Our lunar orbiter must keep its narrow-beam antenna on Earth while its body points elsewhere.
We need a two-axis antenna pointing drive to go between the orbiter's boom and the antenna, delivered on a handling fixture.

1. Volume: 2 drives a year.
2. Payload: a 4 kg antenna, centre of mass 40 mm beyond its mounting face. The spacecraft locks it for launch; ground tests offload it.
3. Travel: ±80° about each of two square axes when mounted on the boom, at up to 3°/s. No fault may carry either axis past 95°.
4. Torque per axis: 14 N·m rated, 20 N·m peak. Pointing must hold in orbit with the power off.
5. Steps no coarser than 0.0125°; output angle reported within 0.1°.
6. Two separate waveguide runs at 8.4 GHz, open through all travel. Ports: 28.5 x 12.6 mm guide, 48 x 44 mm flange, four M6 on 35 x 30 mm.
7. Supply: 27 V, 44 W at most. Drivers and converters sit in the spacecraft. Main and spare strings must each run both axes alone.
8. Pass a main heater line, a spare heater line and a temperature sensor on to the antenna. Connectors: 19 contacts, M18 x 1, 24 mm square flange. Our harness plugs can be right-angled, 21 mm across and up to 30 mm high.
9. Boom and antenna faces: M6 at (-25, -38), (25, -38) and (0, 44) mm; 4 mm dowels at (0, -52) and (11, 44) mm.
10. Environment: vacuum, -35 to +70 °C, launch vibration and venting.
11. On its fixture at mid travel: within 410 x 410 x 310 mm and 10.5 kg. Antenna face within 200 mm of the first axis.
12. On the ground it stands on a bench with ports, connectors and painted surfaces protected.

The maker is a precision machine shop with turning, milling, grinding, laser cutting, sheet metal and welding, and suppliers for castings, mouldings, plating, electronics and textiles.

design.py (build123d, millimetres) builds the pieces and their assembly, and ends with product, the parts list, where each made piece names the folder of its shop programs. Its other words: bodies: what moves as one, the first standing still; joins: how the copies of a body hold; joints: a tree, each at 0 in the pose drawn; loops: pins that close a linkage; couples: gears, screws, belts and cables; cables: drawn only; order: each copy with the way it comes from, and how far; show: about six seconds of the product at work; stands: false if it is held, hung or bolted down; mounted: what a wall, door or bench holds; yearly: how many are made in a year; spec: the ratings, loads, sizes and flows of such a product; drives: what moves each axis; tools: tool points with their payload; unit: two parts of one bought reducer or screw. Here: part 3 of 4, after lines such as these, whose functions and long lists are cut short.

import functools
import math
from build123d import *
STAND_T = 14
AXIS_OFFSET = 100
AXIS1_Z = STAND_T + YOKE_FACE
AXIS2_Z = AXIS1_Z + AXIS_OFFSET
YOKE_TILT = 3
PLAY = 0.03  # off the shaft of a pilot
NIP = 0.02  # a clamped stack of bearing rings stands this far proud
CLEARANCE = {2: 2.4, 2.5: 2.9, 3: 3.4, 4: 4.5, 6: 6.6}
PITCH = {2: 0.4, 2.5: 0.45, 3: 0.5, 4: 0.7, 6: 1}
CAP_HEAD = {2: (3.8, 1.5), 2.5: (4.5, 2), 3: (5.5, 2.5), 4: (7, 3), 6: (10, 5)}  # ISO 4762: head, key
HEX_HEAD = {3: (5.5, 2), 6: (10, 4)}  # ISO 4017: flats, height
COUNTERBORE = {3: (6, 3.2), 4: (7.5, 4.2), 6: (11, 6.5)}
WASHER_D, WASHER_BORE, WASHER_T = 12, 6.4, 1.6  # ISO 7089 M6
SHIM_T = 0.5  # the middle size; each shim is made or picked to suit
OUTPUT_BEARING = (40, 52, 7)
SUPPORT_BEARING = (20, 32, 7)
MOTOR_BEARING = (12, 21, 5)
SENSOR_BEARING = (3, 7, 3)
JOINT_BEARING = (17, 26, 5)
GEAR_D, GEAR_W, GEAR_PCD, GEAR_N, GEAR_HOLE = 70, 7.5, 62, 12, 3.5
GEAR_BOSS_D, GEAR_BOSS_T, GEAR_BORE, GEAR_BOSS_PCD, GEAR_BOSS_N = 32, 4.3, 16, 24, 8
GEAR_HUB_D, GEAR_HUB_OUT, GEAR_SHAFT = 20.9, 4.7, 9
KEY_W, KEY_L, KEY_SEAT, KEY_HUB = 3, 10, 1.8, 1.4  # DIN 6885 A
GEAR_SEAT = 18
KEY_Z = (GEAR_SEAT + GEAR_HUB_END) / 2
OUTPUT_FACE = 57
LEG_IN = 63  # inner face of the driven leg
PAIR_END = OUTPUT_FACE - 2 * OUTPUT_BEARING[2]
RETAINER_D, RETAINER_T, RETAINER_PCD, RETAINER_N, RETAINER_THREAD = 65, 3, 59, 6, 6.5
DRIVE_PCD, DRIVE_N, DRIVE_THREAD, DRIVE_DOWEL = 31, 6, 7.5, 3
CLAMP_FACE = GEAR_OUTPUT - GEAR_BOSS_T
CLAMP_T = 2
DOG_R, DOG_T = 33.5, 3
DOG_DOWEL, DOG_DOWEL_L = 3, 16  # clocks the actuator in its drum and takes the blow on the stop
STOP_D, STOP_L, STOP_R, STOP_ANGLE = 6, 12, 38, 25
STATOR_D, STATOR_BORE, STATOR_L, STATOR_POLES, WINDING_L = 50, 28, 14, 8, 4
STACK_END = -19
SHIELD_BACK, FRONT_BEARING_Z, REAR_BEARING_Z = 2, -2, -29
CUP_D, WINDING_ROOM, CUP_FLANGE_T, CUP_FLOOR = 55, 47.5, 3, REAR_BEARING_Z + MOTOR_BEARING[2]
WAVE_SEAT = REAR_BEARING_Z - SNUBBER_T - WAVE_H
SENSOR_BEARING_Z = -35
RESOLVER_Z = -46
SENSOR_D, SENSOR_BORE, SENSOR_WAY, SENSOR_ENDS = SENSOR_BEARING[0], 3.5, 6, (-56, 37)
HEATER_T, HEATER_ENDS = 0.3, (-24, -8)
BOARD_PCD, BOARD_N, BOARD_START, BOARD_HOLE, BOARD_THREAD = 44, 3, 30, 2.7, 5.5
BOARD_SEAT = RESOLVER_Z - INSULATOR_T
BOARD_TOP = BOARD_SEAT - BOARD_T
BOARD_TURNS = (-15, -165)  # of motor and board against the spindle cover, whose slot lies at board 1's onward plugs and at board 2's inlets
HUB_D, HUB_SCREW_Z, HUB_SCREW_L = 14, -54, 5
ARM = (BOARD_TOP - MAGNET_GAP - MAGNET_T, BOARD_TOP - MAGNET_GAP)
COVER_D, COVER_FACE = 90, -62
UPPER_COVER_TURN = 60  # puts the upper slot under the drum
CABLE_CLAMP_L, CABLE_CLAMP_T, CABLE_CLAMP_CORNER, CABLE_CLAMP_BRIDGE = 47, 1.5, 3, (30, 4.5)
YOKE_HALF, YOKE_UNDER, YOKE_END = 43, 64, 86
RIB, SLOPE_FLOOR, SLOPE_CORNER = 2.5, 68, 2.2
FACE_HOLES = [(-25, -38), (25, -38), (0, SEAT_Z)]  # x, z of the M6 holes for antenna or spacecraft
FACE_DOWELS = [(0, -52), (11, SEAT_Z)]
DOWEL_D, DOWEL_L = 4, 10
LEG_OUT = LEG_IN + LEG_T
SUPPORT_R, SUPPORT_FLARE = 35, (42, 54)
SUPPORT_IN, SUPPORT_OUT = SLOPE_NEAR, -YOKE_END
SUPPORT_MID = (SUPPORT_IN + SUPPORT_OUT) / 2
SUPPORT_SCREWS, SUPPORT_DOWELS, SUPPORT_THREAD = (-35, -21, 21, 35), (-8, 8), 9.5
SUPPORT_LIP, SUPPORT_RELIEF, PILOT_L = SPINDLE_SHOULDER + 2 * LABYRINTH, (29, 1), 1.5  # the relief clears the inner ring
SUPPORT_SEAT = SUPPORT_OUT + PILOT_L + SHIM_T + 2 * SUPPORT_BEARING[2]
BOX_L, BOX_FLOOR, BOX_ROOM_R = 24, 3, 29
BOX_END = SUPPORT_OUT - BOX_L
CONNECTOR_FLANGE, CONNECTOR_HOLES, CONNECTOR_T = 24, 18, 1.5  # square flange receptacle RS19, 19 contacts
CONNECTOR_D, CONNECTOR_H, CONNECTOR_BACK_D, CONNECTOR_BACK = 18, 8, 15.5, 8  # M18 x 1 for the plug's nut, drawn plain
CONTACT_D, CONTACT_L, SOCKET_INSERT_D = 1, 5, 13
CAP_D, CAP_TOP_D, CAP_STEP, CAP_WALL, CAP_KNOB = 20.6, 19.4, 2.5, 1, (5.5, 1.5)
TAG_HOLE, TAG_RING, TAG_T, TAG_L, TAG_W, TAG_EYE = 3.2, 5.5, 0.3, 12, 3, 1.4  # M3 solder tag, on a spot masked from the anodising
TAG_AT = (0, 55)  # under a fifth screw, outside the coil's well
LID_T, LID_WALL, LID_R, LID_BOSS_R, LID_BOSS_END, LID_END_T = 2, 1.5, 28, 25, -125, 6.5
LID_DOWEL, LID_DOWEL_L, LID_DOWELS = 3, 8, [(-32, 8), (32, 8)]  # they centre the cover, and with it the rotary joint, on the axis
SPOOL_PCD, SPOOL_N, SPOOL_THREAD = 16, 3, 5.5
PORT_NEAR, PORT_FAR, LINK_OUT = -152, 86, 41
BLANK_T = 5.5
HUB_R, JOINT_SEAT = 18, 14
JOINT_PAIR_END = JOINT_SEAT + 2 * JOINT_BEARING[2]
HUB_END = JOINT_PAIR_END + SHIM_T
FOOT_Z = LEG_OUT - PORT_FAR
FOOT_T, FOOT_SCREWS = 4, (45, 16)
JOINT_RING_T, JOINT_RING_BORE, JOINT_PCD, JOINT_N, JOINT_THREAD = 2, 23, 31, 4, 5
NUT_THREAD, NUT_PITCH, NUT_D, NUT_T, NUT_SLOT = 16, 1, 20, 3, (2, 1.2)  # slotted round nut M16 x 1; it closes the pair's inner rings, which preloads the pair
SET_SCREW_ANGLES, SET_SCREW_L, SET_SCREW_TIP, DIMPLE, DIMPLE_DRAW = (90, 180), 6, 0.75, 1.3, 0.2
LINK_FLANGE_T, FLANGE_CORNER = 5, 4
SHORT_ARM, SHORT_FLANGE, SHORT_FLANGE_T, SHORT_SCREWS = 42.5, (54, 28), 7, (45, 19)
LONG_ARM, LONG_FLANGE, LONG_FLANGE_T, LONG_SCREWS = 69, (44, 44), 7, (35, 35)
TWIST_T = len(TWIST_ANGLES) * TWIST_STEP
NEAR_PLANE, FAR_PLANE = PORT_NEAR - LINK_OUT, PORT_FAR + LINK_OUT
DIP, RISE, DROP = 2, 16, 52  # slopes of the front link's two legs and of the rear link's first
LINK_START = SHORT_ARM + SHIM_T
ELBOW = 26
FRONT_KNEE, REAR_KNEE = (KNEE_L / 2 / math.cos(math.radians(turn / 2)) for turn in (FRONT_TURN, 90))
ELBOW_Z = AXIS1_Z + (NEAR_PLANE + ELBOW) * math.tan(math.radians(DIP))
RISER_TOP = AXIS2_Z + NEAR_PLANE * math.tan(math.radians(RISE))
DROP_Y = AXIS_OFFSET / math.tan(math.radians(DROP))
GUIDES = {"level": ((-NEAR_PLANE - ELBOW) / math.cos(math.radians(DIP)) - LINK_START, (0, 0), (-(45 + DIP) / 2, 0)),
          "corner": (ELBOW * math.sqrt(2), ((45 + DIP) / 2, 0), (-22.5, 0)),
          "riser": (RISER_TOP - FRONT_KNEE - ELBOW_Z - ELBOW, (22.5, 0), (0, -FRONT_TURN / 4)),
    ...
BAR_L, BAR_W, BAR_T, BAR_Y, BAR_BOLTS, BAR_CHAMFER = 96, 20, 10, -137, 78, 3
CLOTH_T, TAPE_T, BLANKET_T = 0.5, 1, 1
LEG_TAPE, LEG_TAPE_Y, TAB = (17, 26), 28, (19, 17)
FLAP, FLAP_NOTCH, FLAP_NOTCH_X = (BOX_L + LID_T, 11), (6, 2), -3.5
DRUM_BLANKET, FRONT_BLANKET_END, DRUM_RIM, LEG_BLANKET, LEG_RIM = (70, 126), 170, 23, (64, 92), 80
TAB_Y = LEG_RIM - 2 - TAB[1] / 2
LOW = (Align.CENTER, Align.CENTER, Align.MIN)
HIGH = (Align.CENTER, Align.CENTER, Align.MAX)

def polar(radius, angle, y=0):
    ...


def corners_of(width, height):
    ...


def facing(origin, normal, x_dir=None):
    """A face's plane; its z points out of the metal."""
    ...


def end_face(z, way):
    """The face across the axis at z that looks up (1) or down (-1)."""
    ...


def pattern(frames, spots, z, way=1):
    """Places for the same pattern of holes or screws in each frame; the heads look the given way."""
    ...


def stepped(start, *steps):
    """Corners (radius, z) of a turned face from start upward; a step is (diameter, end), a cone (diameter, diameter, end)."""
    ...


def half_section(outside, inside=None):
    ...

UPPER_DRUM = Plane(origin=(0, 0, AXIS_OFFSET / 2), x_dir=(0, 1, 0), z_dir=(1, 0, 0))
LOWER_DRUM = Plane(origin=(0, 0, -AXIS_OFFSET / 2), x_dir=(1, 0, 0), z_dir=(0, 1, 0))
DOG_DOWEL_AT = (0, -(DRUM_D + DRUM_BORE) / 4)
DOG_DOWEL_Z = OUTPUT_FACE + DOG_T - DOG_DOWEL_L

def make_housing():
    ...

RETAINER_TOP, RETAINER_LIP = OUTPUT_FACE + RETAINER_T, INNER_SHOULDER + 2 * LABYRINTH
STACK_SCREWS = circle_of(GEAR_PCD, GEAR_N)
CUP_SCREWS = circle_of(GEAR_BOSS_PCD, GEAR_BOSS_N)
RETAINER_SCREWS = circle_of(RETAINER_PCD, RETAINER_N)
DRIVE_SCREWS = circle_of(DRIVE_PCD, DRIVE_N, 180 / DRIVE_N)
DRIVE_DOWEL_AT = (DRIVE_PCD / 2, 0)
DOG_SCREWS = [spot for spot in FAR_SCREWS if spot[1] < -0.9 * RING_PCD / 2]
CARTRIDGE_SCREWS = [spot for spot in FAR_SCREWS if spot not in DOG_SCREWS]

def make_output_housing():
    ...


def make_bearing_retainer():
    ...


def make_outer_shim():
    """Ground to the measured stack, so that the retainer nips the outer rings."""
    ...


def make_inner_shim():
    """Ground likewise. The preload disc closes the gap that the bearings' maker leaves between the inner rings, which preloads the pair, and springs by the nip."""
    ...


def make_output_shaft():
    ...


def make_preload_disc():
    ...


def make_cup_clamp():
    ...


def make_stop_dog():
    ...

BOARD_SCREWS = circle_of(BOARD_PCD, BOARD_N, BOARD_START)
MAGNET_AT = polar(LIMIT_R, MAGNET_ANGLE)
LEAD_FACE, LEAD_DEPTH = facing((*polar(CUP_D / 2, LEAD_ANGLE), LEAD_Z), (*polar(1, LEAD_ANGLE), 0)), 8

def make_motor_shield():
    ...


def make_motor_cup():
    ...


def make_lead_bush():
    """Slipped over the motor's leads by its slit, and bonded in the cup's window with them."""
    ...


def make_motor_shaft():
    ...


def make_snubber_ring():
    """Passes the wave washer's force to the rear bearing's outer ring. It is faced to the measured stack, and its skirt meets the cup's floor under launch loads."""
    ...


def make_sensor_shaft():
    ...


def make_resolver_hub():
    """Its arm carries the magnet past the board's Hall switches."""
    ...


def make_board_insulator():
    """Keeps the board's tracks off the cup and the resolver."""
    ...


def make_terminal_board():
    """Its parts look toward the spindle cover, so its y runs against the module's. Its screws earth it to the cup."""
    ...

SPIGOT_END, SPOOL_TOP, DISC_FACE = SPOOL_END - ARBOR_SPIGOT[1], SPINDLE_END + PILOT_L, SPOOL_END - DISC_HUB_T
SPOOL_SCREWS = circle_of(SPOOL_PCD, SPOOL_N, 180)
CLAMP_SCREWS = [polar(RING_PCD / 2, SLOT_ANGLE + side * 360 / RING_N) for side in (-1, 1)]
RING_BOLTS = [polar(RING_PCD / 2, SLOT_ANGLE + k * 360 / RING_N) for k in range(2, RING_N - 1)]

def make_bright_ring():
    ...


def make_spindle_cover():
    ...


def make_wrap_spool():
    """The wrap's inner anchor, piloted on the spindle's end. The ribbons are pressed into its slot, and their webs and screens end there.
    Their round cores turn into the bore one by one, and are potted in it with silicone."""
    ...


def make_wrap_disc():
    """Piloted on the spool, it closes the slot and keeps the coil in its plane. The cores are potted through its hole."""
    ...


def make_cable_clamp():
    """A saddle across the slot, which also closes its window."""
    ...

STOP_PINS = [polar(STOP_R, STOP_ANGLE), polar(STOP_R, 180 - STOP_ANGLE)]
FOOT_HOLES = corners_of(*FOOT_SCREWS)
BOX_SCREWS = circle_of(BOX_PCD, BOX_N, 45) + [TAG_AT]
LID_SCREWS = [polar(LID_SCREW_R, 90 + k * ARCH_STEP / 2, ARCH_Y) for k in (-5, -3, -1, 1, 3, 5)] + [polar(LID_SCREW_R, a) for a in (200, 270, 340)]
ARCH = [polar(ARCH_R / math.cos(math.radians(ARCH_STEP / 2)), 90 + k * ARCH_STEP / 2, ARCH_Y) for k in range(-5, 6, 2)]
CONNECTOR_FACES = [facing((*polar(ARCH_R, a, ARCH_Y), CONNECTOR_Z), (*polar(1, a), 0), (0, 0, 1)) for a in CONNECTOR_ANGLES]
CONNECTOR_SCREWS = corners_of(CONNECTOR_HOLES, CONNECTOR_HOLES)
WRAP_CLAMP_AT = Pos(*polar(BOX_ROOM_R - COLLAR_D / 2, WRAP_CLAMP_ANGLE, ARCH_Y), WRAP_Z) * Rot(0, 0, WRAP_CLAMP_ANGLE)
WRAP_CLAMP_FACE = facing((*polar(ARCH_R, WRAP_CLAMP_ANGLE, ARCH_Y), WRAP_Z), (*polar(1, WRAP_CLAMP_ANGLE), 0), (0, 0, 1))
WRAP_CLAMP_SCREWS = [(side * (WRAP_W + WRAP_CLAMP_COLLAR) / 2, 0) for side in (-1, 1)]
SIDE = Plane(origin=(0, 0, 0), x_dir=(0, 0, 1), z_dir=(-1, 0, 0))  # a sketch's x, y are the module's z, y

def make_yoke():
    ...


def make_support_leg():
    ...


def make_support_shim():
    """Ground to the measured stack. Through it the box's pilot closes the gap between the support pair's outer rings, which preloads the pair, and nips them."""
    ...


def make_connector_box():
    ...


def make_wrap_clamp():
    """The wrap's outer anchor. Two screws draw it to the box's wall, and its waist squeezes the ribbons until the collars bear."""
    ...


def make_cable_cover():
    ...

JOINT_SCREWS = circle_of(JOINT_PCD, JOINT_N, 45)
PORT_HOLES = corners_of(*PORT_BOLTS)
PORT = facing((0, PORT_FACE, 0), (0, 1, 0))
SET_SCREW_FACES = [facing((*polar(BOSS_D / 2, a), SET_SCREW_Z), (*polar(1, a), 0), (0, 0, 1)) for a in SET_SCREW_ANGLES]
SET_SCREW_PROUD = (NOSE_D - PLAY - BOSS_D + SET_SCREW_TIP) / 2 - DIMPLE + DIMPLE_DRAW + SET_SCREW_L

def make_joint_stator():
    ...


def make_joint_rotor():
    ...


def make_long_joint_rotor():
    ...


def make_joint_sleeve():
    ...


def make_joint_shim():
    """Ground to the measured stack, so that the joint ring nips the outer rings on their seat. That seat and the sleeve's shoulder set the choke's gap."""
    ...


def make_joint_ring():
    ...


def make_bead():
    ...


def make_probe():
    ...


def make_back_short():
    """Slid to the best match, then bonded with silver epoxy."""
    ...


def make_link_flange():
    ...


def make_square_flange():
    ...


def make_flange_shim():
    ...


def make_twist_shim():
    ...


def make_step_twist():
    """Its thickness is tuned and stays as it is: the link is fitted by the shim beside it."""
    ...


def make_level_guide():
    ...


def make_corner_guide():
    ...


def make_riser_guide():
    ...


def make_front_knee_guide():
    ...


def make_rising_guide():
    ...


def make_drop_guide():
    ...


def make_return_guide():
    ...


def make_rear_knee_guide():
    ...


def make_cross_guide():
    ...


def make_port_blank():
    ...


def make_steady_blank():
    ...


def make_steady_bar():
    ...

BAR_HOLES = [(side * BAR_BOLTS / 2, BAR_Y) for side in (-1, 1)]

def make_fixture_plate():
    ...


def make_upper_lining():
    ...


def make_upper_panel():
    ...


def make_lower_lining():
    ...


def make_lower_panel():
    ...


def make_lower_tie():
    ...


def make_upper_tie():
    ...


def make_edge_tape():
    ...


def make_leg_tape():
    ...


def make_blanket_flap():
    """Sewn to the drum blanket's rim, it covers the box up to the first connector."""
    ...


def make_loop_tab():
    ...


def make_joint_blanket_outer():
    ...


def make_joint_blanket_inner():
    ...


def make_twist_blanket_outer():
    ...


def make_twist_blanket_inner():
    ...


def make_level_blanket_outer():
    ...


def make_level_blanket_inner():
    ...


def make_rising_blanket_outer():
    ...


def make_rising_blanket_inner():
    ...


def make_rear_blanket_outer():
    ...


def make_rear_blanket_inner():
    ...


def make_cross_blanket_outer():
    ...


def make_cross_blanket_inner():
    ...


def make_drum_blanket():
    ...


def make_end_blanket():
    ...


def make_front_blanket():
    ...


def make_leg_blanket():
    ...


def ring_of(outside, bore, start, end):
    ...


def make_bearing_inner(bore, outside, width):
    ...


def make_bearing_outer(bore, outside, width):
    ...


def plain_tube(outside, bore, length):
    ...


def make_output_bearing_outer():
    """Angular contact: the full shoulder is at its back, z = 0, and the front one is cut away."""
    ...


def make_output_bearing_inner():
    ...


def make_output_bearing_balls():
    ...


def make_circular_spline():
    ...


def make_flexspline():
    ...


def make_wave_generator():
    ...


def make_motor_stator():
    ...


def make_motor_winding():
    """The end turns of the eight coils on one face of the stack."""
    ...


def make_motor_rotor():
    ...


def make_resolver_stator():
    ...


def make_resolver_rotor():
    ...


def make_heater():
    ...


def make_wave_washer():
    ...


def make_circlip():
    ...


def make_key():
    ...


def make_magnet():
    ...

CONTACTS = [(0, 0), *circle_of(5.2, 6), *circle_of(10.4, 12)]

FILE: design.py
def connector_shell():
    with BuildPart(mode=Mode.PRIVATE) as shell:
        with BuildSketch():
            RectangleRounded(CONNECTOR_FLANGE, CONNECTOR_FLANGE, 2.5)
            with Locations(*CONNECTOR_SCREWS):
                Circle(CLEARANCE[2] / 2, mode=Mode.SUBTRACT)
        extrude(amount=CONNECTOR_T)
        Cylinder(CONNECTOR_D / 2, CONNECTOR_H, align=LOW)
        Cylinder(CONNECTOR_BACK_D / 2, CONNECTOR_BACK, align=HIGH)
        with Locations((0, 0, CONNECTOR_T)):
            Cylinder(CONNECTOR_D / 2 - 1.5, CONNECTOR_H, align=LOW, mode=Mode.SUBTRACT)
    return shell.part


def make_connector():
    with BuildPart() as inlet:
        add(connector_shell())
        with Locations((0, 0, CONNECTOR_T)), Locations(*CONTACTS):
            Cylinder(CONTACT_D / 2, CONTACT_L, align=LOW)
    return inlet.part


def make_outlet_connector():
    """It is live when it is unmated, so its contacts are sockets, sunk in their insulator."""
    with BuildPart() as outlet:
        add(connector_shell())
        with BuildSketch(Plane.XY.offset(CONNECTOR_T)):
            Circle(SOCKET_INSERT_D / 2)
            with Locations(*CONTACTS):
                Circle(CONTACT_D / 2, mode=Mode.SUBTRACT)
        extrude(amount=CONTACT_L)
    return outlet.part


def make_dust_cap():
    top = CONNECTOR_H + CAP_WALL
    with BuildPart() as cap:
        revolve(half_section(stepped(CONNECTOR_T, (CAP_D, top - CAP_STEP), (CAP_TOP_D, top), (CAP_KNOB[0], top + CAP_KNOB[1]))), Axis.Z)
        Cylinder(CONNECTOR_D / 2 - 0.045, CONNECTOR_H, align=LOW, mode=Mode.SUBTRACT)
    return cap.part


def make_earth_tag():
    with BuildPart() as tag:
        with BuildSketch():
            Circle(TAG_RING / 2)
            with Locations((0, (TAG_L - TAG_W / 2) / 2)):
                SlotOverall(TAG_L + TAG_W / 2, TAG_W, rotation=90)
            Circle(TAG_HOLE / 2, mode=Mode.SUBTRACT)
            with Locations((0, TAG_L - TAG_W / 2)):
                Circle(TAG_EYE / 2, mode=Mode.SUBTRACT)
        extrude(amount=TAG_T)
    return tag.part


def shank(size, length):
    with BuildPart(mode=Mode.PRIVATE) as rod:
        Cylinder(size / 2, length, align=HIGH)
        chamfer(rod.edges().sort_by(Axis.Z)[0], 0.12 * size)
    return rod.part


def key_socket(flats, top, depth):
    with BuildPart(mode=Mode.PRIVATE) as socket:
        with BuildSketch(Plane.XY.offset(top)):
            RegularPolygon(flats / 2, 6, major_radius=False)
        extrude(amount=-depth)
    return socket.part


@functools.cache
def make_cap_screw(size, length):
    with BuildPart() as screw:
        Cylinder(CAP_HEAD[size][0] / 2, size, align=LOW)
        chamfer(screw.edges().sort_by(Axis.Z)[-1], 0.1 * size)
        add(shank(size, length))
        add(key_socket(CAP_HEAD[size][1], size, 0.55 * size), mode=Mode.SUBTRACT)
    return screw.part


def make_button_screw(length):
    """ISO 7380 M3."""
    with BuildPart() as screw:
        with BuildSketch(Plane.XZ):
            with BuildLine():
                Polyline((1.3, 1.65), (0, 1.65), (0, 0), (2.85, 0), (2.85, 0.4))
                RadiusArc((2.85, 0.4), (1.3, 1.65), -3)
            make_face()
        revolve(axis=Axis.Z)
        add(shank(3, length))
        add(key_socket(2, 1.65, 1.1), mode=Mode.SUBTRACT)
    return screw.part


@functools.cache
def make_hex_bolt(size, length):
    flats, height = HEX_HEAD[size]
    with BuildPart() as bolt:
        with BuildSketch():
            RegularPolygon(flats / 2, 6, major_radius=False)
        extrude(amount=height)
        with BuildSketch(Plane.XZ):
            Polygon((0, 0), (flats / 2, 0), (0.6 * flats, 0.2 * height), (0.6 * flats, 0.8 * height), (flats / 2, height), (0, height), align=None)
        revolve(axis=Axis.Z, mode=Mode.INTERSECT)
        add(shank(size, length))
    return bolt.part


def make_set_screw(size, length):
    with BuildPart() as screw:
        add(shank(size, length))
        add(key_socket(size / 2, 0, 0.65 * size), mode=Mode.SUBTRACT)
    return screw.part


def make_cone_set_screw(size, length):
    """ISO 4027."""
    with BuildPart() as screw:
        Cylinder(size / 2, length, align=HIGH)
        chamfer(screw.edges().sort_by(Axis.Z)[0], (size - SET_SCREW_TIP) / 2)
        add(key_socket(size / 2, 0, 0.65 * size), mode=Mode.SUBTRACT)
    return screw.part


def make_joint_nut():
    with BuildPart() as nut:
        add(ring_of(NUT_D, NUT_THREAD, 0, NUT_T))
        with Locations((0, 0, NUT_T)), PolarLocations((NUT_D + NUT_THREAD) / 4, 4):
            Box(NUT_D - NUT_THREAD, *NUT_SLOT, align=HIGH, mode=Mode.SUBTRACT)
    return nut.part


@functools.cache
def make_dowel(size, length):
    with BuildPart() as pin:
        Cylinder(size / 2, length, align=LOW)
        chamfer(pin.edges().filter_by(GeomType.CIRCLE), 0.1 * size)
    return pin.part


def make_washer():
    return plain_tube(WASHER_D, WASHER_BORE, WASHER_T)


# ================================================================ places
MIDDLE = Pos(0, 0, AXIS1_Z + AXIS_OFFSET / 2)
DRUMS = [MIDDLE * LOWER_DRUM.location, MIDDLE * UPPER_DRUM.location]
YOKES = [DRUMS[0], DRUMS[1] * Rot(0, 0, YOKE_TILT)]
COVERS = [DRUMS[0], DRUMS[1] * Rot(0, 0, UPPER_COVER_TURN)]
MOTORS = [cover * Rot(0, 0, turn) for cover, turn in zip(COVERS, BOARD_TURNS)]
SENSORS = [MOTORS[0], MOTORS[1] * Rot(0, 0, YOKE_TILT)]
# rotary joints: lower front, lower rear, upper right, upper left
JOINTS = [YOKES[0] * Pos(0, 0, PORT_NEAR) * Rot(0, 180, 0), YOKES[0] * Pos(0, 0, PORT_FAR), YOKES[1] * Pos(0, 0, PORT_FAR), YOKES[1] * Pos(0, 0, PORT_NEAR) * Rot(0, 180, 0)]
LEFTWARD, UP_FRONT, DOWN_REAR = Vector(-1, 0, 0).rotate(Axis.Y, -DIP), Vector(0, *polar(1, RISE)), Vector(0, *polar(1, -DROP))
ROTORS = [Plane((0, NEAR_PLANE, AXIS1_Z), LEFTWARD, (0, -1, 0)).location, Plane((0, FAR_PLANE, AXIS1_Z), (1, 0, 0), (0, 1, 0)).location,
          Plane((FAR_PLANE, 0, AXIS2_Z), DOWN_REAR, (1, 0, 0)).location, Plane((NEAR_PLANE, 0, AXIS2_Z), -UP_FRONT, (-1, 0, 0)).location]
MOUTHS = [rotor * facing((arm, 0, 0), (1, 0, 0)).location for rotor, arm in zip(ROTORS, (LINK_START, LINK_START, LINK_START, LONG_ARM))]
TWIST_END = MOUTHS[3] * Pos(0, 0, TWIST_T) * Rot(0, 0, 90)
PORTS = [joint * PORT.location for joint in JOINTS]
CONNECTORS = [yoke * face.location for yoke in YOKES for face in CONNECTOR_FACES]
GUIDE_AT = {"level": Plane(MOUTHS[0].position, LEFTWARD.rotate(Axis.Y, 90), LEFTWARD).location,
            "corner": Plane((NEAR_PLANE + ELBOW, NEAR_PLANE, ELBOW_Z), (1, 0, 1), (-1, 0, 1)).location,
            "riser": Plane((NEAR_PLANE, NEAR_PLANE, ELBOW_Z + ELBOW), (1, 0, 0), (0, 0, 1)).location,
            "front knee": Plane((NEAR_PLANE, NEAR_PLANE, RISER_TOP - FRONT_KNEE), (1, 0, 0), UP_FRONT + (0, 0, 1)).location,
            "rising": Plane(UP_FRONT * FRONT_KNEE + (NEAR_PLANE, NEAR_PLANE, RISER_TOP), (1, 0, 0), UP_FRONT).location,
            "drop": Plane(MOUTHS[2].position, (0, *polar(1, 90 - DROP)), DOWN_REAR).location,
            "return": Plane((FAR_PLANE, DROP_Y, AXIS1_Z), (0, 0, 1), (0, 1, 0)).location,
            "rear knee": Plane((FAR_PLANE, FAR_PLANE - REAR_KNEE, AXIS1_Z), (0, 0, 1), (-1, 1, 0)).location,
            "cross": Plane((FAR_PLANE - REAR_KNEE, FAR_PLANE, AXIS1_Z), (0, 0, 1), (-1, 0, 0)).location}
WRAP_CLAMP_FACES = [yoke * WRAP_CLAMP_FACE.location for yoke in YOKES]
BOX_SEAT = SUPPORT_OUT - BOX_FLOOR
FLAP_AT = YOKES[1] * Pos(ARCH[-1][0], DRUM_RIM + FLAP[1] / 2, SUPPORT_OUT - FLAP[0] / 2) * SIDE.location
DRUM_BLANKET_AT = Plane((0, 0, 0), (0, 0, -1), (0, -1, 0)).location
LEG_BLANKET_AT = Plane((0, 0, 0), (0, 0, 1), (0, -1, 0)).location


def station(z, way=1):
    return end_face(z, way).location


def stacked(frames, *stations):
    return [frame * Pos(0, 0, z) for frame in frames for z in stations]


def on_sides(frames, half, y, z, thickness):
    """Places for a flat piece on both sides of a yoke."""
    return [frame * Pos(x, y, z) * SIDE.location for frame in frames for x in (-half, half + thickness)]


if __name__ == "__main__":
    flange_screw, port_bolt, washer = make_cap_screw(4, 12), make_hex_bolt(6, 14), make_washer()
    output_at = [yoke * station(PAIR_END + OUTPUT_BEARING[2], side) for yoke in YOKES for side in (-1, 1)]  # back to back
    support_at = stacked(YOKES, SUPPORT_SEAT - SUPPORT_BEARING[2], SUPPORT_SEAT - 2 * SUPPORT_BEARING[2])
    motor_at = stacked(DRUMS, FRONT_BEARING_Z, REAR_BEARING_Z)
    joint_at = stacked(JOINTS, JOINT_SEAT, JOINT_SEAT + JOINT_BEARING[2])
    gear_at = station(GEAR_SEAT, -1)
    on_support = [yoke * facing((0, SLOPE_FLOOR, SUPPORT_MID), (0, 1, 0)).location for yoke in YOKES]

    def each(places, piece):
        return [place * piece for place in places]

    assembly = Compound(children=[
        Location() * make_fixture_plate(),  # Fixture plate-1
        Pos(0, BAR_Y, STAND_T) * make_steady_bar(),  # Steady bar-1
        *each(pattern([Location()], BAR_HOLES, STAND_T + BAR_T), washer),  # Bar washer
        *each(pattern([Location()], BAR_HOLES, STAND_T + BAR_T + WASHER_T), make_hex_bolt(6, 20)),  # Bar bolt
        *each(pattern([Location()], FACE_HOLES, COUNTERBORE[6][1], -1), make_cap_screw(6, 20)),  # Fixture screw
        *each(pattern([Location()], FACE_DOWELS, STAND_T - DOWEL_L / 2), make_dowel(DOWEL_D, DOWEL_L)),  # Fixture dowel
        MIDDLE * make_housing(),  # Housing-1
        *each(DRUMS, make_output_housing()),  # Output housing
        *each(stacked(DRUMS, PAIR_END - SHIM_T - NIP), make_outer_shim()),  # Outer shim
        *each(stacked(YOKES, OUTPUT_FACE), make_inner_shim()),  # Inner shim
        *each(output_at, make_output_bearing_outer()),  # Output bearing outer ring
        *each(output_at, make_output_bearing_inner()),  # Output bearing inner ring
        *each(output_at, make_output_bearing_balls()),  # Output bearing balls
        *each(DRUMS, make_bearing_retainer()),  # Bearing retainer
        *each(pattern(DRUMS, RETAINER_SCREWS, RETAINER_TOP), make_cap_screw(2.5, 8)),  # Retainer screw
        *each(YOKES, make_output_shaft()),  # Output shaft
        *each(YOKES, make_preload_disc()),  # Preload disc
        *each([yoke * gear_at for yoke in YOKES], make_flexspline()),  # Flexspline
        *each([drum * gear_at for drum in DRUMS], make_circular_spline()),  # Circular spline
        *each([drum * gear_at * Rot(0, 0, 180) for drum in DRUMS], make_wave_generator()),  # Wave generator
        *each(YOKES, make_cup_clamp()),  # Cup clamp
        *each(pattern(YOKES, CUP_SCREWS, CLAMP_FACE - CLAMP_T, -1), make_cap_screw(3, 16)),  # Cup screw
        *each(YOKES, make_sensor_shaft()),  # Sensor shaft
        *each(DRUMS, make_motor_shaft()),  # Motor shaft
        *each([drum * facing((0, GEAR_SHAFT / 2 - KEY_SEAT, KEY_Z), (0, 1, 0), (0, 0, 1)).location for drum in DRUMS], make_key()),  # Key
        *each(stacked(DRUMS, GEAR_SEAT), make_circlip()),  # Circlip
        *each(stacked(DRUMS, STACK_END), make_motor_rotor()),  # Motor rotor
        *each(stacked(MOTORS, STACK_END), make_motor_stator()),  # Motor stator
        *each(stacked(MOTORS, STACK_END - WINDING_L, STACK_END + STATOR_L), make_motor_winding()),  # Motor winding
        *each(motor_at, make_bearing_outer(*MOTOR_BEARING)),  # Motor bearing outer ring
        *each(motor_at, make_bearing_inner(*MOTOR_BEARING)),  # Motor bearing inner ring
        *each(stacked(DRUMS, WAVE_SEAT), make_wave_washer()),  # Wave washer
        *each(DRUMS, make_snubber_ring()),  # Snubber ring
        *each(DRUMS, make_motor_shield()),  # Motor shield
        *each(MOTORS, make_motor_cup()),  # Motor cup
        *each([motor * LEAD_FACE.location for motor in MOTORS], make_lead_bush()),  # Lead bush
        *each(stacked(MOTORS, HEATER_ENDS[0]), make_heater()),  # Film heater
        *each(pattern(DRUMS, STACK_SCREWS, SHIELD_BACK - CUP_FLANGE_T, -1), make_cap_screw(3, 25)),  # Stack screw
        *each(stacked(DRUMS, SENSOR_BEARING_Z), make_bearing_outer(*SENSOR_BEARING)),  # Sensor bearing outer ring
        *each(stacked(DRUMS, SENSOR_BEARING_Z), make_bearing_inner(*SENSOR_BEARING)),  # Sensor bearing inner ring
        *each(stacked(DRUMS, RESOLVER_Z), make_resolver_stator()),  # Resolver stator
        *each(stacked(YOKES, RESOLVER_Z), make_resolver_rotor()),  # Resolver rotor
        *each(SENSORS, make_resolver_hub()),  # Resolver hub
        *each(pattern(SENSORS, [MAGNET_AT], ARM[0]), make_magnet()),  # Limit magnet

        *each([hub * facing((0, (SENSOR_D - PLAY) / 2 + HUB_SCREW_L, HUB_SCREW_Z), (0, 1, 0)).location for hub in SENSORS], make_set_screw(2.5, HUB_SCREW_L)),  # Hub set screw
        *each(stacked(MOTORS, BOARD_SEAT), make_board_insulator()),  # Board insulator
        *each([motor * station(BOARD_SEAT, -1) for motor in MOTORS], make_terminal_board()),  # Terminal board
        *each(pattern(MOTORS, BOARD_SCREWS, BOARD_TOP, -1), make_cap_screw(2.5, 6)),  # Board screw
        *each(pattern(DRUMS, CARTRIDGE_SCREWS, OUTPUT_FACE - COUNTERBORE[3][1]), make_cap_screw(3, 10)),  # Cartridge screw
        *each(pattern(DRUMS, [DOG_DOWEL_AT], DOG_DOWEL_Z), make_dowel(DOG_DOWEL, DOG_DOWEL_L)),  # Dog dowel
        *each(stacked(DRUMS, OUTPUT_FACE), make_stop_dog()),  # Stop dog
        *each(pattern(DRUMS, DOG_SCREWS, OUTPUT_FACE + DOG_T), make_button_screw(16)),  # Dog screw
        *each(DRUMS, make_bright_ring()),  # Bright ring
        *each(COVERS, make_spindle_cover()),  # Spindle cover
        *each(COVERS, make_wrap_spool()),  # Wrap spool
        *each(COVERS, make_wrap_disc()),  # Wrap disc
        *each(pattern(COVERS, SPOOL_SCREWS, DISC_FACE, -1), make_cap_screw(2, 20)),  # Spool screw
        *each(pattern(COVERS, RING_BOLTS, COVER_FACE, -1), make_hex_bolt(3, 16)),  # Ring bolt
        *each(stacked(COVERS, COVER_FACE), make_cable_clamp()),  # Cable clamp
        *each(pattern(COVERS, CLAMP_SCREWS, COVER_FACE - CABLE_CLAMP_T, -1), make_cap_screw(3, 16)),  # Clamp screw
        *each(YOKES, make_yoke()),  # Yoke
        *each(pattern(YOKES, STOP_PINS, OUTPUT_FACE + 0.5), make_dowel(STOP_D, STOP_L)),  # Stop pin
        *each(pattern(YOKES, [DRIVE_DOWEL_AT], LEG_IN - DOWEL_L / 2), make_dowel(DRIVE_DOWEL, DOWEL_L)),  # Drive dowel
        *each(pattern(YOKES, DRIVE_SCREWS, LEG_OUT - COUNTERBORE[4][1]), make_cap_screw(4, 10)),  # Drive screw
        *each(YOKES, make_support_leg()),  # Support leg
        *each(support_at, make_bearing_outer(*SUPPORT_BEARING)),  # Support bearing outer ring
        *each(support_at, make_bearing_inner(*SUPPORT_BEARING)),  # Support bearing inner ring
        *each(stacked(YOKES, SUPPORT_OUT + PILOT_L - NIP), make_support_shim()),  # Support shim
        *each(pattern(on_support, [(x, 0) for x in SUPPORT_SCREWS], 0), flange_screw),  # Leg screw
        *each(pattern(on_support, [(x, 0) for x in SUPPORT_DOWELS], -DOWEL_L), make_dowel(DOWEL_D, DOWEL_L)),  # Leg dowel
        *each(YOKES, make_connector_box()),  # Connector box
        *each(pattern(YOKES, [TAG_AT], BOX_SEAT, -1), make_earth_tag()),  # Earth tag
        *each([yoke * Pos(*at) * station(BOX_SEAT - TAG_T * (at == TAG_AT), -1) for yoke in YOKES for at in BOX_SCREWS], make_cap_screw(3, 8)),  # Box screw
        *each([yoke * WRAP_CLAMP_AT for yoke in YOKES], make_wrap_clamp()),  # Wrap clamp
        *each(pattern(WRAP_CLAMP_FACES, WRAP_CLAMP_SCREWS, 0), make_cap_screw(2, 16)),  # Wrap clamp screw
        *each(pattern(YOKES, LID_DOWELS, BOX_END - LID_T), make_dowel(LID_DOWEL, LID_DOWEL_L)),  # Cover dowel
        *each(CONNECTORS[:3], make_connector()),  # Connector
        *each(CONNECTORS[3:], make_outlet_connector()),  # Outlet connector
        *each(pattern(CONNECTORS, CONNECTOR_SCREWS, CONNECTOR_T), make_cap_screw(2, 5)),  # Connector screw
        *each(CONNECTORS, make_dust_cap()),  # Dust cap
        *each(YOKES, make_cable_cover()),  # Cable cover
        *each(pattern(YOKES, LID_SCREWS, BOX_END - LID_T, -1), make_cap_screw(2.5, 6)),  # Cover screw
        *each(JOINTS, make_joint_stator()),  # Joint stator
        *each(pattern(JOINTS, FOOT_HOLES, FOOT_Z + FOOT_T), make_cap_screw(3, 10)),  # Foot screw
        *each(joint_at, make_bearing_outer(*JOINT_BEARING)),  # Joint bearing outer ring
        *each(joint_at, make_bearing_inner(*JOINT_BEARING)),  # Joint bearing inner ring
        *each(stacked(ROTORS, -LINK_OUT), make_joint_sleeve()),  # Joint sleeve
        *each(stacked(JOINTS, JOINT_PAIR_END), make_joint_nut()),  # Joint nut
        *each(stacked(JOINTS, JOINT_PAIR_END), make_joint_shim()),  # Joint shim
        *each(JOINTS, make_bead()),  # Bead
        *each(JOINTS, make_probe()),  # Probe
        *each(JOINTS, make_joint_ring()),  # Joint ring
        *each(pattern(JOINTS, JOINT_SCREWS, HUB_END + JOINT_RING_T), make_cap_screw(2, 6)),  # Joint ring screw
        *each(ROTORS[:3], make_joint_rotor()),  # Joint rotor
        ROTORS[3] * make_long_joint_rotor(),  # Long joint rotor-1
        *each([rotor * face.offset(SET_SCREW_PROUD).location for rotor in ROTORS for face in SET_SCREW_FACES], make_cone_set_screw(3, SET_SCREW_L)),  # Rotor set screw
        *each([joint * facing((0, -HUB_R, 0), (0, 1, 0)).location for joint in JOINTS] + [rotor * facing((-HUB_R, 0, 0), (1, 0, 0)).location for rotor in ROTORS], make_back_short()),  # Back short
        *each(stacked(MOUTHS[:3], -SHIM_T), make_flange_shim()),  # Flange shim
        *each(MOUTHS[:3], make_link_flange()),  # Link flange
        *each(pattern(MOUTHS[:3], corners_of(*SHORT_SCREWS), LINK_FLANGE_T), flange_screw),  # Flange screw
        MOUTHS[3] * make_step_twist(),  # Step twist-1
        TWIST_END * make_twist_shim(),  # Twist shim-1
        TWIST_END * Pos(0, 0, SHIM_T) * make_square_flange(),  # Square flange-1
        *each(pattern([TWIST_END], corners_of(*LONG_SCREWS), SHIM_T + LINK_FLANGE_T), make_cap_screw(4, 35)),  # Twist screw
        GUIDE_AT["level"] * make_level_guide(),  # Level guide-1
        GUIDE_AT["corner"] * make_corner_guide(),  # Corner guide-1
        GUIDE_AT["riser"] * make_riser_guide(),  # Riser guide-1
        GUIDE_AT["front knee"] * make_front_knee_guide(),  # Front knee guide-1
        GUIDE_AT["rising"] * make_rising_guide(),  # Rising guide-1
        GUIDE_AT["drop"] * make_drop_guide(),  # Drop guide-1
        GUIDE_AT["return"] * make_return_guide(),  # Return guide-1
        GUIDE_AT["rear knee"] * make_rear_knee_guide(),  # Rear knee guide-1
        GUIDE_AT["cross"] * make_cross_guide(),  # Cross guide-1
        PORTS[0] * make_steady_blank(),  # Steady blank-1
        *each(PORTS[1:], make_port_blank()),  # Port blank
        *each(pattern(PORTS, PORT_HOLES, BLANK_T), washer),  # Port washer
        *each(pattern(PORTS, PORT_HOLES, BLANK_T + WASHER_T), port_bolt),  # Port bolt
        DRUMS[0] * make_lower_lining(),  # Lower lining-1
        DRUMS[0] * make_lower_panel(),  # Lower panel-1
        DRUMS[1] * make_upper_lining(),  # Upper lining-1
        DRUMS[1] * make_upper_panel(),  # Upper panel-1
        DRUMS[0] * make_lower_tie(),  # Lower tie-1
        DRUMS[1] * make_upper_tie(),  # Upper tie-1
        *each(on_sides(YOKES[1:], YOKE_HALF, 0, 0, TAPE_T), make_edge_tape()),  # Edge tape
        *each(on_sides(YOKES, SUPPORT_R, LEG_TAPE_Y, SUPPORT_MID, TAPE_T), make_leg_tape()),  # Leg tape
        YOKES[0] * DRUM_BLANKET_AT * make_front_blanket(),  # Front blanket-1
        YOKES[1] * DRUM_BLANKET_AT * make_drum_blanket(),  # Drum blanket-1
        YOKES[1] * DRUM_BLANKET_AT * make_end_blanket(),  # End blanket-1
        FLAP_AT * make_blanket_flap(),  # Blanket flap-1
        *each([yoke * LEG_BLANKET_AT for yoke in YOKES], make_leg_blanket()),  # Leg blanket
        *each(on_sides(YOKES[1:], YOKE_HALF + BLANKET_T, TAB_Y, (LEG_IN + YOKE_END) / 2, TAPE_T), make_loop_tab()),  # Loop tab
        *each(ROTORS[:3], make_joint_blanket_outer()),  # Joint blanket outer
        *each(ROTORS[:3], make_joint_blanket_inner()),  # Joint blanket inner
        ROTORS[3] * make_twist_blanket_outer(),  # Twist blanket outer-1
        ROTORS[3] * make_twist_blanket_inner(),  # Twist blanket inner-1
        ROTORS[0] * make_level_blanket_outer(),  # Level blanket outer-1
        ROTORS[0] * make_level_blanket_inner(),  # Level blanket inner-1
        ROTORS[3] * make_rising_blanket_outer(),  # Rising blanket outer-1
        ROTORS[3] * make_rising_blanket_inner(),  # Rising blanket inner-1
        ROTORS[2] * make_rear_blanket_outer(),  # Rear blanket outer-1
        ROTORS[2] * make_rear_blanket_inner(),  # Rear blanket inner-1
        ROTORS[1] * make_cross_blanket_outer(),  # Cross blanket outer-1
        ROTORS[1] * make_cross_blanket_inner(),  # Cross blanket inner-1
    ])


# ================================================================ product
def made(material, finish, *names):
    return {name: {"folder": name.lower().replace(" ", "_"), "material": material, "finish": finish} for name in names}


def bought(what, *names, **more):
    return {name: {"bought": what, **more} for name in names}


ALLOY, STRONG_ALLOY, STAINLESS = "aluminium 6061-T6", "aluminium 7075-T6", "stainless steel 303"
DARK, OLIVE, RED, FOIL = "#2b2240 anodised aluminium", "#9a9c7c anodised aluminium", "#b01218 paint", "gold"
GEAR = "strain wave reducer, cup component set 20, 160 to 1, 40 N m"  # it and the bearings run in vacuum grease behind narrow gaps, with no rubbing seals
MOTOR = "frameless hybrid stepper motor 50 x 14, 1.8 degrees, main and spare windings, 30 ohm and 0.4 A a phase from a 27 V chopper, 0.2 N m holding"
RESOLVER = "frameless resolver size 15, 36.8 x 10, bore 9.5, 7 V, 5 arc minutes"
THIN_BEARING = "thin section angular contact bearing 71808, 40 x 52 x 7, 25 degrees, 4.9 kN, one of a matched back to back pair with 240 N of preload ground in"
SUPPORT_PAIR = "thin section angular contact bearing 71804, 20 x 32 x 7, 15 degrees, one of a matched face to face pair with 60 N of preload ground in"
JOINT_PAIR = "thin section angular contact bearing 71803, 17 x 26 x 5, 25 degrees, one of a matched back to back pair with 50 N of preload ground in"
RECEPTACLE = "circular connector RS19, square flange receptacle 24 x 24, M18 x 1 coupling, 2 A"
PIECES = {
    **made(ALLOY, "white paint", "Housing"),
    **made(STRONG_ALLOY, DARK, "Yoke", "Support leg", "Spindle cover", "Bearing retainer"),
    **made(STRONG_ALLOY, "aluminium", "Motor shield", "Motor cup", "Resolver hub", "Bright ring"),
    **made("titanium grade 2", "titanium", "Output shaft", "Output housing", "Preload disc"),  # it grows nearly as the bearings do
    **made(STAINLESS, "stainless steel", "Cup clamp", "Motor shaft", "Snubber ring", "Sensor shaft", "Cable clamp"),
    **made("stainless steel 304", "stainless steel", "Stop dog"),
    **made("stainless steel 420", "ground steel", "Outer shim", "Inner shim", "Support shim", "Joint shim"),
    **made("aluminium 5052-H32", "aluminium", "Flange shim", "Twist shim"),
    **made(ALLOY, "aluminium", "Wrap spool", "Wrap disc", "Wrap clamp"),
    **made("FR4", "green", "Terminal board"),
    **made(ALLOY, OLIVE, "Connector box", "Cable cover"),
    **made(ALLOY, "silver", "Joint stator", "Joint rotor", "Long joint rotor", "Joint ring", "Back short", "Step twist"),
    **made(ALLOY, "aluminium", "Link flange", "Square flange", *[f"{name.capitalize()} guide" for name in GUIDES]),
    **made("brass C360", "silver", "Joint sleeve", "Probe"),
    **made("PET", "white plastic", "Board insulator", "Lead bush"),
    **made("PTFE", "white plastic", "Bead"),
    **made(ALLOY, RED, "Fixture plate", "Steady bar", "Steady blank", "Port blank"),
    **made("fabric", "#e8e6e2 fabric", "Upper lining", "Lower lining"),
    **made("fabric", "#d0101c fabric", "Upper panel", "Lower panel"),
    **made("fabric", "#8d8888 fabric", "Edge tape", "Leg tape"),  # hook tape
    **made("fabric", "#d8c8c0 fabric", "Loop tab"),
    **made("fabric", FOIL, "Front blanket", "Drum blanket", "End blanket", "Blanket flap", "Leg blanket", *[f"{name} blanket {half}" for name in ("Joint", "Twist", "Level", "Rising", "Rear", "Cross") for half in ("outer", "inner")]),  # layers of metallised polyimide
    **bought(GEAR, "Circular spline", material="cast iron", finish="grey steel", grams=130),
    **bought(GEAR, "Flexspline", material="alloy steel", finish="bright steel", grams=56),
    **bought(GEAR, "Wave generator", material="bearing steel", finish="bright steel", grams=84),
    **bought(MOTOR, "Motor stator", material="laminated silicon steel", finish="steel", grams=125),
    **bought(MOTOR, "Motor winding", material="copper", finish="copper", grams=20),
    **bought(MOTOR, "Motor rotor", material="steel with a samarium cobalt magnet", finish="steel", grams=45),
    **bought(RESOLVER, "Resolver stator", material="iron and copper", finish="steel", grams=42),
    **bought(RESOLVER, "Resolver rotor", material="iron and copper", finish="copper", grams=20),
    **bought(THIN_BEARING, "Output bearing outer ring", material="bearing steel", finish="ground steel", grams=15),
    **bought(THIN_BEARING, "Output bearing inner ring", material="bearing steel", finish="ground steel", grams=13),
    **bought(THIN_BEARING, "Output bearing balls", material="steel balls in a brass cage", finish="brass", grams=3.6),
    **bought(SUPPORT_PAIR, "Support bearing outer ring", material="bearing steel", finish="ground steel", grams=12),
    **bought(SUPPORT_PAIR, "Support bearing inner ring", material="bearing steel", finish="ground steel", grams=6),
    **bought("BEARING 6801", "Motor bearing outer ring", "Motor bearing inner ring"),
    **bought("BEARING 683", "Sensor bearing outer ring", "Sensor bearing inner ring"),
    **bought(JOINT_PAIR, "Joint bearing outer ring", material="bearing steel", finish="ground steel", grams=5),
    **bought(JOINT_PAIR, "Joint bearing inner ring", material="bearing steel", finish="ground steel", grams=2.7),
    **bought("slotted round nut M16x1, 20 wide, 3 thick, brass", "Joint nut", material="brass", finish="nickel", grams=2.6,  # locked with epoxy
             threads=[{"male": False, "d": NUT_THREAD, "pitch": NUT_PITCH, "from": [0, 0, 0], "to": [0, 0, NUT_T]}]),
    **bought("wave spring washer for bearing 6801, 20.6 x 16.8 x 0.3, free height 1.8, 30 N at 1.2", "Wave washer", material="spring steel", finish="bright steel", grams=0.26, flexible=True),
    **bought("shaft circlip DIN 471 9 x 1, groove 8.6 x 1.1", "Circlip", material="spring steel", finish="blackened spring steel", grams=0.3, flexible=True),
    **bought("parallel key DIN6885 A 3 x 3 x 10, steel C45", "Key", material="steel C45", finish="bright steel", grams=0.66),
    **bought("polyimide film heater 163 x 16, 27 V 5 W, main and spare element, each with thermostat and thermal fuse", "Film heater", material="polyimide film", finish="#b86a14 plastic", grams=1.5, flexible=True),
    **bought("cotton tie cord 2.5 mm, 0.5 m", "Lower tie", "Upper tie", material="cotton", finish="#e9e0cf fabric", grams=1.2),
    **bought("samarium cobalt disc magnet 3 x 2, magnetised along its axis", "Limit magnet", material="samarium cobalt", finish="nickel", grams=0.12),
    **bought(f"{RECEPTACLE}, 19 pins", "Connector", material="aluminium", finish="nickel", grams=10),
    **bought(f"{RECEPTACLE}, 19 sockets", "Outlet connector", material="aluminium", finish="nickel", grams=10),
    **bought("dust cap for connector RS19", "Dust cap", material="LDPE", finish="#e6e0ea plastic", grams=0.8),
    **bought("solder tag M3, flat, 0.3 thick", "Earth tag", material="tinned brass", finish="tin", grams=0.12),
    # Stack, cup and drive screws are class 12.9, the others A2-70. All but those of the ground equipment are locked with low-outgassing epoxy.
    **bought("ISO4762 M2x5", "Connector screw", finish="blackened steel"),
    **bought("ISO4762 M2x6", "Joint ring screw"),
    **bought("ISO4762 M2x16", "Wrap clamp screw", finish="blackened steel"),
    **bought("ISO4762 M2x20", "Spool screw"),
    **bought("ISO4762 M2.5x6", "Board screw"),
    **bought("ISO4762 M2.5x6", "Cover screw", finish="blackened steel"),
    **bought("ISO4762 M2.5x8", "Retainer screw"),
    **bought("ISO4762 M3x8", "Box screw"),
    **bought("ISO4762 M3x10", "Cartridge screw", "Foot screw"),
    **bought("ISO4762 M3x16", "Cup screw"),
    **bought("ISO4762 M3x16", "Clamp screw", finish="blackened steel"),
    **bought("ISO4762 M3x25", "Stack screw"),
    **bought("ISO4762 M4x10", "Drive screw"),
    **bought("ISO4762 M4x12", "Flange screw"),
    **bought("ISO4762 M4x12", "Leg screw", finish="blackened steel"),
    **bought("ISO4762 M4x35", "Twist screw"),
    **bought("ISO4762 M6x20", "Fixture screw"),
    **bought("ISO7380 M3x16", "Dog screw"),
    **bought("ISO4017 M3x16", "Ring bolt", finish="stainless steel"),
    **bought("ISO4017 M6x14", "Port bolt", finish="stainless steel"),
    **bought("ISO4017 M6x20", "Bar bolt", finish="stainless steel"),
    **bought("ISO7089 M6", "Port washer", "Bar washer", finish="stainless steel"),
    **bought("ISO4026 M2.5x5", "Hub set screw"),
    **bought("cone point set screw ISO 4027 M3 x 6", "Rotor set screw", material="stainless steel", finish="stainless steel", grams=0.2,
             threads=[{"male": True, "d": 3, "pitch": PITCH[3], "from": [0, 0, 0], "to": [0, 0, (3 - SET_SCREW_TIP) / 2 - SET_SCREW_L]}]),
    **bought("ISO2338 3x8", "Cover dowel"),
    **bought("ISO2338 3x10", "Drive dowel"),
    **bought("ISO2338 3x16", "Dog dowel"),
    **bought("ISO2338 4x10", "Leg dowel", "Fixture dowel"),
    **bought("ISO2338 6x12", "Stop pin", finish="blackened steel"),
}
# copies of each piece in one module; the lower module's come first
PER_MODULE = {"Output bearing outer ring": 2, "Output bearing inner ring": 2, "Output bearing balls": 2, "Retainer screw": RETAINER_N, "Cup screw": GEAR_BOSS_N, "Motor winding": 2,
              "Motor bearing outer ring": 2, "Motor bearing inner ring": 2, "Stack screw": GEAR_N, "Board screw": BOARD_N, "Cartridge screw": len(CARTRIDGE_SCREWS), "Dog screw": len(DOG_SCREWS),
              "Ring bolt": len(RING_BOLTS), "Clamp screw": 2, "Stop pin": 2, "Drive screw": DRIVE_N, "Support bearing outer ring": 2, "Support bearing inner ring": 2, "Leg screw": len(SUPPORT_SCREWS),
              "Leg dowel": 2, "Box screw": len(BOX_SCREWS), "Connector screw": 12, "Dust cap": 3, "Cover screw": len(LID_SCREWS), "Leg tape": 2,
              "Cover dowel": len(LID_DOWELS), "Spool screw": SPOOL_N, "Wrap clamp screw": len(WRAP_CLAMP_SCREWS)}
PER_JOINT = {"Foot screw": 4, "Joint bearing outer ring": 2, "Joint bearing inner ring": 2, "Joint ring screw": JOINT_N, "Rotor set screw": len(SET_SCREW_ANGLES), "Port washer": 4, "Port bolt": 4, "Flange screw": 4}
ROTOR_NAMES = ["Joint rotor-1", "Joint rotor-2", "Joint rotor-3", "Long joint rotor-1"]
BLANK_NAMES = ["Steady blank-1", "Port blank-1", "Port blank-2", "Port blank-3"]
FRONT_LINK = ["Link flange-1", "Level guide-1", "Corner guide-1", "Riser guide-1", "Front knee guide-1", "Rising guide-1", "Square flange-1"]
REAR_LINK = ["Link flange-3", "Drop guide-1", "Return guide-1", "Rear knee guide-1", "Cross guide-1", "Link flange-2"]
# outer half, inner half, what the inner half is taped to, its link
WRAPS = [("Level blanket outer-1", "Level blanket inner-1", "Level guide-1", "front link"), ("Rising blanket outer-1", "Rising blanket inner-1", "Rising guide-1", "front link"),
         ("Cross blanket outer-1", "Cross blanket inner-1", "Cross guide-1", "rear link"), ("Rear blanket outer-1", "Rear blanket inner-1", "Drop guide-1", "rear link"),
         ("Twist blanket outer-1", "Twist blanket inner-1", "Step twist-1", "front link"),
         *[(f"Joint blanket outer-{j + 1}", f"Joint blanket inner-{j + 1}", ROTOR_NAMES[j], "rear link" if j else "front link") for j in range(3)]]
BOX_BLANKETS = ["Front blanket-1", "Drum blanket-1"]
CONNECTOR_NAMES = [[f"{name}-{k + 1}" for k in range(3)] for name in ("Connector", "Outlet connector")]
YOKE_BODIES, ROTOR_BODIES, LINK_BODIES = ["base", "yoke"], ["rotor 1", "rotor 2"], ["front link", "rear link", "rear link", "front link"]


def numbered(name, count, batch=0):
    return [f"{name}-{batch * count + k + 1}" for k in range(count)]


def of(place, *names):
    """The copies of these pieces in one module or rotary joint."""
    return [copy for name in names for copy in numbered(name, {**PER_MODULE, **PER_JOINT}.get(name, 1), place)]


def spot(frame, x=0, y=0, z=0):
    return [round(v, 2) + 0 for v in (frame * Pos(x, y, z)).position]


def way(frame, x=0, y=0, z=1):
    return [round(v, 5) + 0 for v in ((frame * Pos(x, y, z)).position - frame.position).normalized()]


def put(copies, side=None, travel=30):
    copies = [copies] if isinstance(copies, str) else copies
    return {"put": copies, "from": side, "travel": travel} if side else {"put": copies}


def group(name, *steps):
    return {"group": name, "steps": list(steps)}


def turning_with_yoke(m):
    return of(m, "Output bearing inner ring", "Inner shim", "Output shaft", "Preload disc", "Flexspline", "Cup clamp", "Cup screw", "Sensor shaft", "Sensor bearing inner ring", "Resolver rotor", "Resolver hub",
              "Limit magnet", "Hub set screw", "Yoke", "Stop pin", "Drive dowel", "Drive screw", "Support leg", "Support bearing outer ring", "Support shim", "Leg screw", "Leg dowel", "Connector box", "Box screw",
              "Earth tag", "Wrap clamp", "Wrap clamp screw", "Connector screw", "Dust cap", "Cover dowel", "Cable cover", "Cover screw", "Leg tape", "Leg blanket") + [BOX_BLANKETS[m], *CONNECTOR_NAMES[m]] + [
        copy for j in (2 * m, 2 * m + 1) for copy in [BLANK_NAMES[j], *of(j, "Joint stator", "Foot screw", "Joint bearing outer ring", "Joint shim", "Joint ring", "Joint ring screw", "Back short", "Port washer", "Port bolt")]]


def fixed_in_housing(m):
    # the output bearings' balls go round at half speed, and are counted here
    return of(m, "Output housing", "Outer shim", "Output bearing outer ring", "Output bearing balls", "Bearing retainer", "Retainer screw", "Circular spline", "Motor stator", "Motor winding", "Motor bearing outer ring",
              "Wave washer", "Snubber ring", "Motor shield", "Motor cup", "Lead bush", "Film heater", "Stack screw", "Sensor bearing outer ring", "Resolver stator", "Board insulator", "Terminal board", "Board screw", "Cartridge screw", "Stop dog",
              "Dog dowel", "Dog screw", "Bright ring", "Spindle cover", "Wrap spool", "Wrap disc", "Spool screw", "Ring bolt", "Cable clamp", "Clamp screw", "Support bearing inner ring")


def turning_with_link(body):
    return [copy for j in range(4) if LINK_BODIES[j] == body for copy in [ROTOR_NAMES[j], f"Back short-{j + 5}", *of(j, "Joint bearing inner ring", "Joint sleeve", "Joint nut", "Bead", "Probe", "Rotor set screw")]] + [
        half for wrap in WRAPS if wrap[3] == body for half in wrap[:2]]


def module_joins(m):
    pairs = {"glue": [("Motor stator", "Motor cup"), ("Motor rotor", "Motor shaft"), ("Resolver stator", "Motor cup"), ("Resolver rotor", "Resolver hub"), ("Film heater", "Motor cup"), ("Lead bush", "Motor cup"),
                      ("Limit magnet", "Resolver hub"), ("Sensor shaft", "Cup clamp"), ("Leg tape", "Support leg"), ("Leg blanket", "Yoke")],  # the blanket is taped on
             "press": [("Stop pin", "Yoke"), ("Drive dowel", "Output shaft"), ("Leg dowel", "Support leg"), ("Cover dowel", "Connector box")]}
    caps = [[cap, shell, "press"] for cap, shell in zip(of(m, "Dust cap"), CONNECTOR_NAMES[m])]  # pushed on, and pulled off with two fingers
    hooks = [[BOX_BLANKETS[m], tape, "glue"] for tape in of(m, "Leg tape")]  # hook and loop, which peels off again
    return [[copy, *of(m, host), how] for how in pairs for name, host in pairs[how] for copy in of(m, name)] + [[*of(m, "Dog dowel"), "Housing-1", "press"]] + caps + hooks


def joint_joins(j):
    return [[*of(j, "Bead", "Joint sleeve"), "press"], [*of(j, "Probe", "Bead"), "press"], [*of(j, "Back short", "Joint stator"), "glue"], [f"Back short-{j + 5}", ROTOR_NAMES[j], "glue"]]


def actuator_steps(m):
    """The hub is set last, on the open cartridge with its board live and its output at mid travel by the two dowels.
    It is pushed home on the sensor bearing and drawn back by the float, against a dial gauge. All four trips are proved before the screw is staked."""
    front, back, up = way(DRUMS[m]), way(DRUMS[m], z=-1), way(DRUMS[m], 0, 1, 0)
    pair = list(zip(*[of(m, f"Output bearing {part}") for part in ("outer ring", "inner ring", "balls")]))
    near, far = zip(of(m, "Motor bearing outer ring"), of(m, "Motor bearing inner ring"))
    return [group(f"sensor {m + 1}", put(of(m, "Cup clamp")), put(of(m, "Sensor shaft"), back, 20)),
            group(f"shaft {m + 1}", put(of(m, "Motor shaft")), put(of(m, "Motor rotor"), back), put(list(far), back, 10), put(list(near), front), put(of(m, "Motor shield"), front),
                  put(of(m, "Key"), up, 10), put(of(m, "Wave generator"), front, 20), put(of(m, "Circlip"), front, 10)),
            group(f"cup {m + 1}", put(of(m, "Motor cup")), put(of(m, "Wave washer"), front, 40), put(of(m, "Snubber ring"), front, 40), put(of(m, "Motor stator", "Motor winding"), front, 35),
                  put(of(m, "Film heater"), back, 45), put(of(m, "Lead bush"), way(MOTORS[m] * LEAD_FACE.location), 10), put(of(m, "Sensor bearing outer ring", "Sensor bearing inner ring"), back, 20), put(of(m, "Resolver stator"), back, 15)),
            group(f"hub {m + 1}", put(of(m, "Resolver hub")), put(of(m, "Limit magnet"), back, 5), put(of(m, "Resolver rotor"), front, 15)),
            group(f"actuator {m + 1}", put(of(m, "Output housing")), put(of(m, "Outer shim"), front, 20), put(list(pair[0]), front, 20), put(list(pair[1]), front, 15), put(of(m, "Bearing retainer"), front, 10),
                  put(of(m, "Retainer screw"), front, 15), put(of(m, "Inner shim"), front, 10), put(of(m, "Output shaft"), front, 25), put(of(m, "Drive dowel"), front, 10), put(of(m, "Preload disc"), back, 40),
                  put(of(m, "Flexspline"), back), put(f"@sensor {m + 1}", back, 35), put(of(m, "Cup screw"), back, 40), put(of(m, "Circular spline"), back, 15), put(f"@shaft {m + 1}", back, 85),
                  put(f"@cup {m + 1}", back, 65), put(of(m, "Stack screw"), back, 80), put(of(m, "Board insulator"), back, 15), put(of(m, "Terminal board"), back, 15), put(of(m, "Board screw"), back, 15),
                  put(f"@hub {m + 1}", back, 25), put(of(m, "Hub set screw"), way(SENSORS[m], 0, 1, 0), 10))]


def module_steps(m):
    """Each ribbon comes finished, from receptacle to board plug. The plug is strung edge on through cut-out, spool, box, shim, leg and spindle, and mated before the spindle cover is bolted down.
    Unwound, the ribbons let spool, box and leg lie beside the drum, for service too. The wrap is wound and clamped last."""
    front, back, up = way(YOKES[m]), way(YOKES[m], z=-1), way(YOKES[m], 0, 1, 0)
    pair = list(zip(of(m, "Support bearing outer ring"), of(m, "Support bearing inner ring")))
    sockets = [step for k, name in enumerate(CONNECTOR_NAMES[m], 3 * m) for step in (put(name, way(CONNECTORS[k]), 15), put(numbered("Connector screw", 4, k), way(CONNECTORS[k]), 10),
                                                                                     put(f"Dust cap-{k + 1}", way(CONNECTORS[k]), 10))]
    return [put(of(m, "Dog dowel"), front, 10), put(f"@actuator {m + 1}", front, 120), put(of(m, "Cartridge screw"), front, 15), put(of(m, "Stop dog"), front, 10), put(of(m, "Dog screw"), front, 20),
            put(of(m, "Bright ring"), back, 10), put(of(m, "Spindle cover"), back, 15), put(of(m, "Ring bolt"), back, 20),
            put(of(m, "Cable clamp"), back, 10), put(of(m, "Clamp screw"), back, 20),
            group(f"yoke {m + 1}", put(of(m, "Yoke")), put(of(m, "Stop pin"), back, 10)), put(f"@yoke {m + 1}", front, 160), put(of(m, "Drive screw"), front, 20),
            group(f"leg {m + 1}", put(of(m, "Support leg")), put(list(pair[0]), back, 20), put(list(pair[1]), back, 15)), put(f"@leg {m + 1}", back),
            put(of(m, "Leg dowel"), up, 25), put(of(m, "Leg screw"), up), put(of(m, "Support shim"), back, 15),
            group(f"box {m + 1}", put(of(m, "Connector box")), put(of(m, "Cover dowel"), back, 10), *sockets), put(f"@box {m + 1}", back, 15),
            put(of(m, "Earth tag"), back), put(of(m, "Box screw"), back, 35), put(of(m, "Wrap spool"), back, 25), put(of(m, "Wrap clamp"), back, 25), put(of(m, "Wrap clamp screw"), way(WRAP_CLAMP_FACES[m]), 20),
            put(of(m, "Wrap disc"), back, 10), put(of(m, "Spool screw"), back, 25), put(of(m, "Cable cover"), back, 15), put(of(m, "Cover screw"), back)]


def joint_steps(j):
    """Both stacks of rings are clamped before the rotor goes on, so that it can't move the choke's gap."""
    out, port = way(JOINTS[j]), way(PORTS[j])
    pair, end = list(zip(of(j, "Joint bearing outer ring"), of(j, "Joint bearing inner ring"))), way(ROTORS[j], -1, 0, 0)
    return [group(f"line {j + 1}", put(of(j, "Joint sleeve")), put(of(j, "Bead"), out), put(of(j, "Probe"), out, 40), put(list(pair[0]), out), put(list(pair[1]), out), put(of(j, "Joint nut"), out, 20)),
            group(f"stator {j + 1}", put(of(j, "Joint stator")), put(of(j, "Back short"), way(PORTS[j], z=-1), 10), put(f"@line {j + 1}", out), put(of(j, "Joint shim"), out, 20),
                  put(of(j, "Joint ring"), out, 20), put(of(j, "Joint ring screw"), out, 10)),
            put(f"@stator {j + 1}", out), put(of(j, "Foot screw"), out, 50), put(BLANK_NAMES[j], port, 10), put(of(j, "Port washer"), port, 10), put(of(j, "Port bolt"), port, 15),
            group(f"rotor {j + 1}", put(ROTOR_NAMES[j]), put(f"Back short-{j + 5}", end, 10)), put(f"@rotor {j + 1}", out, 25),
            *[put(screw, way(ROTORS[j] * face.location), 20) for screw, face in zip(of(j, "Rotor set screw"), SET_SCREW_FACES)]]
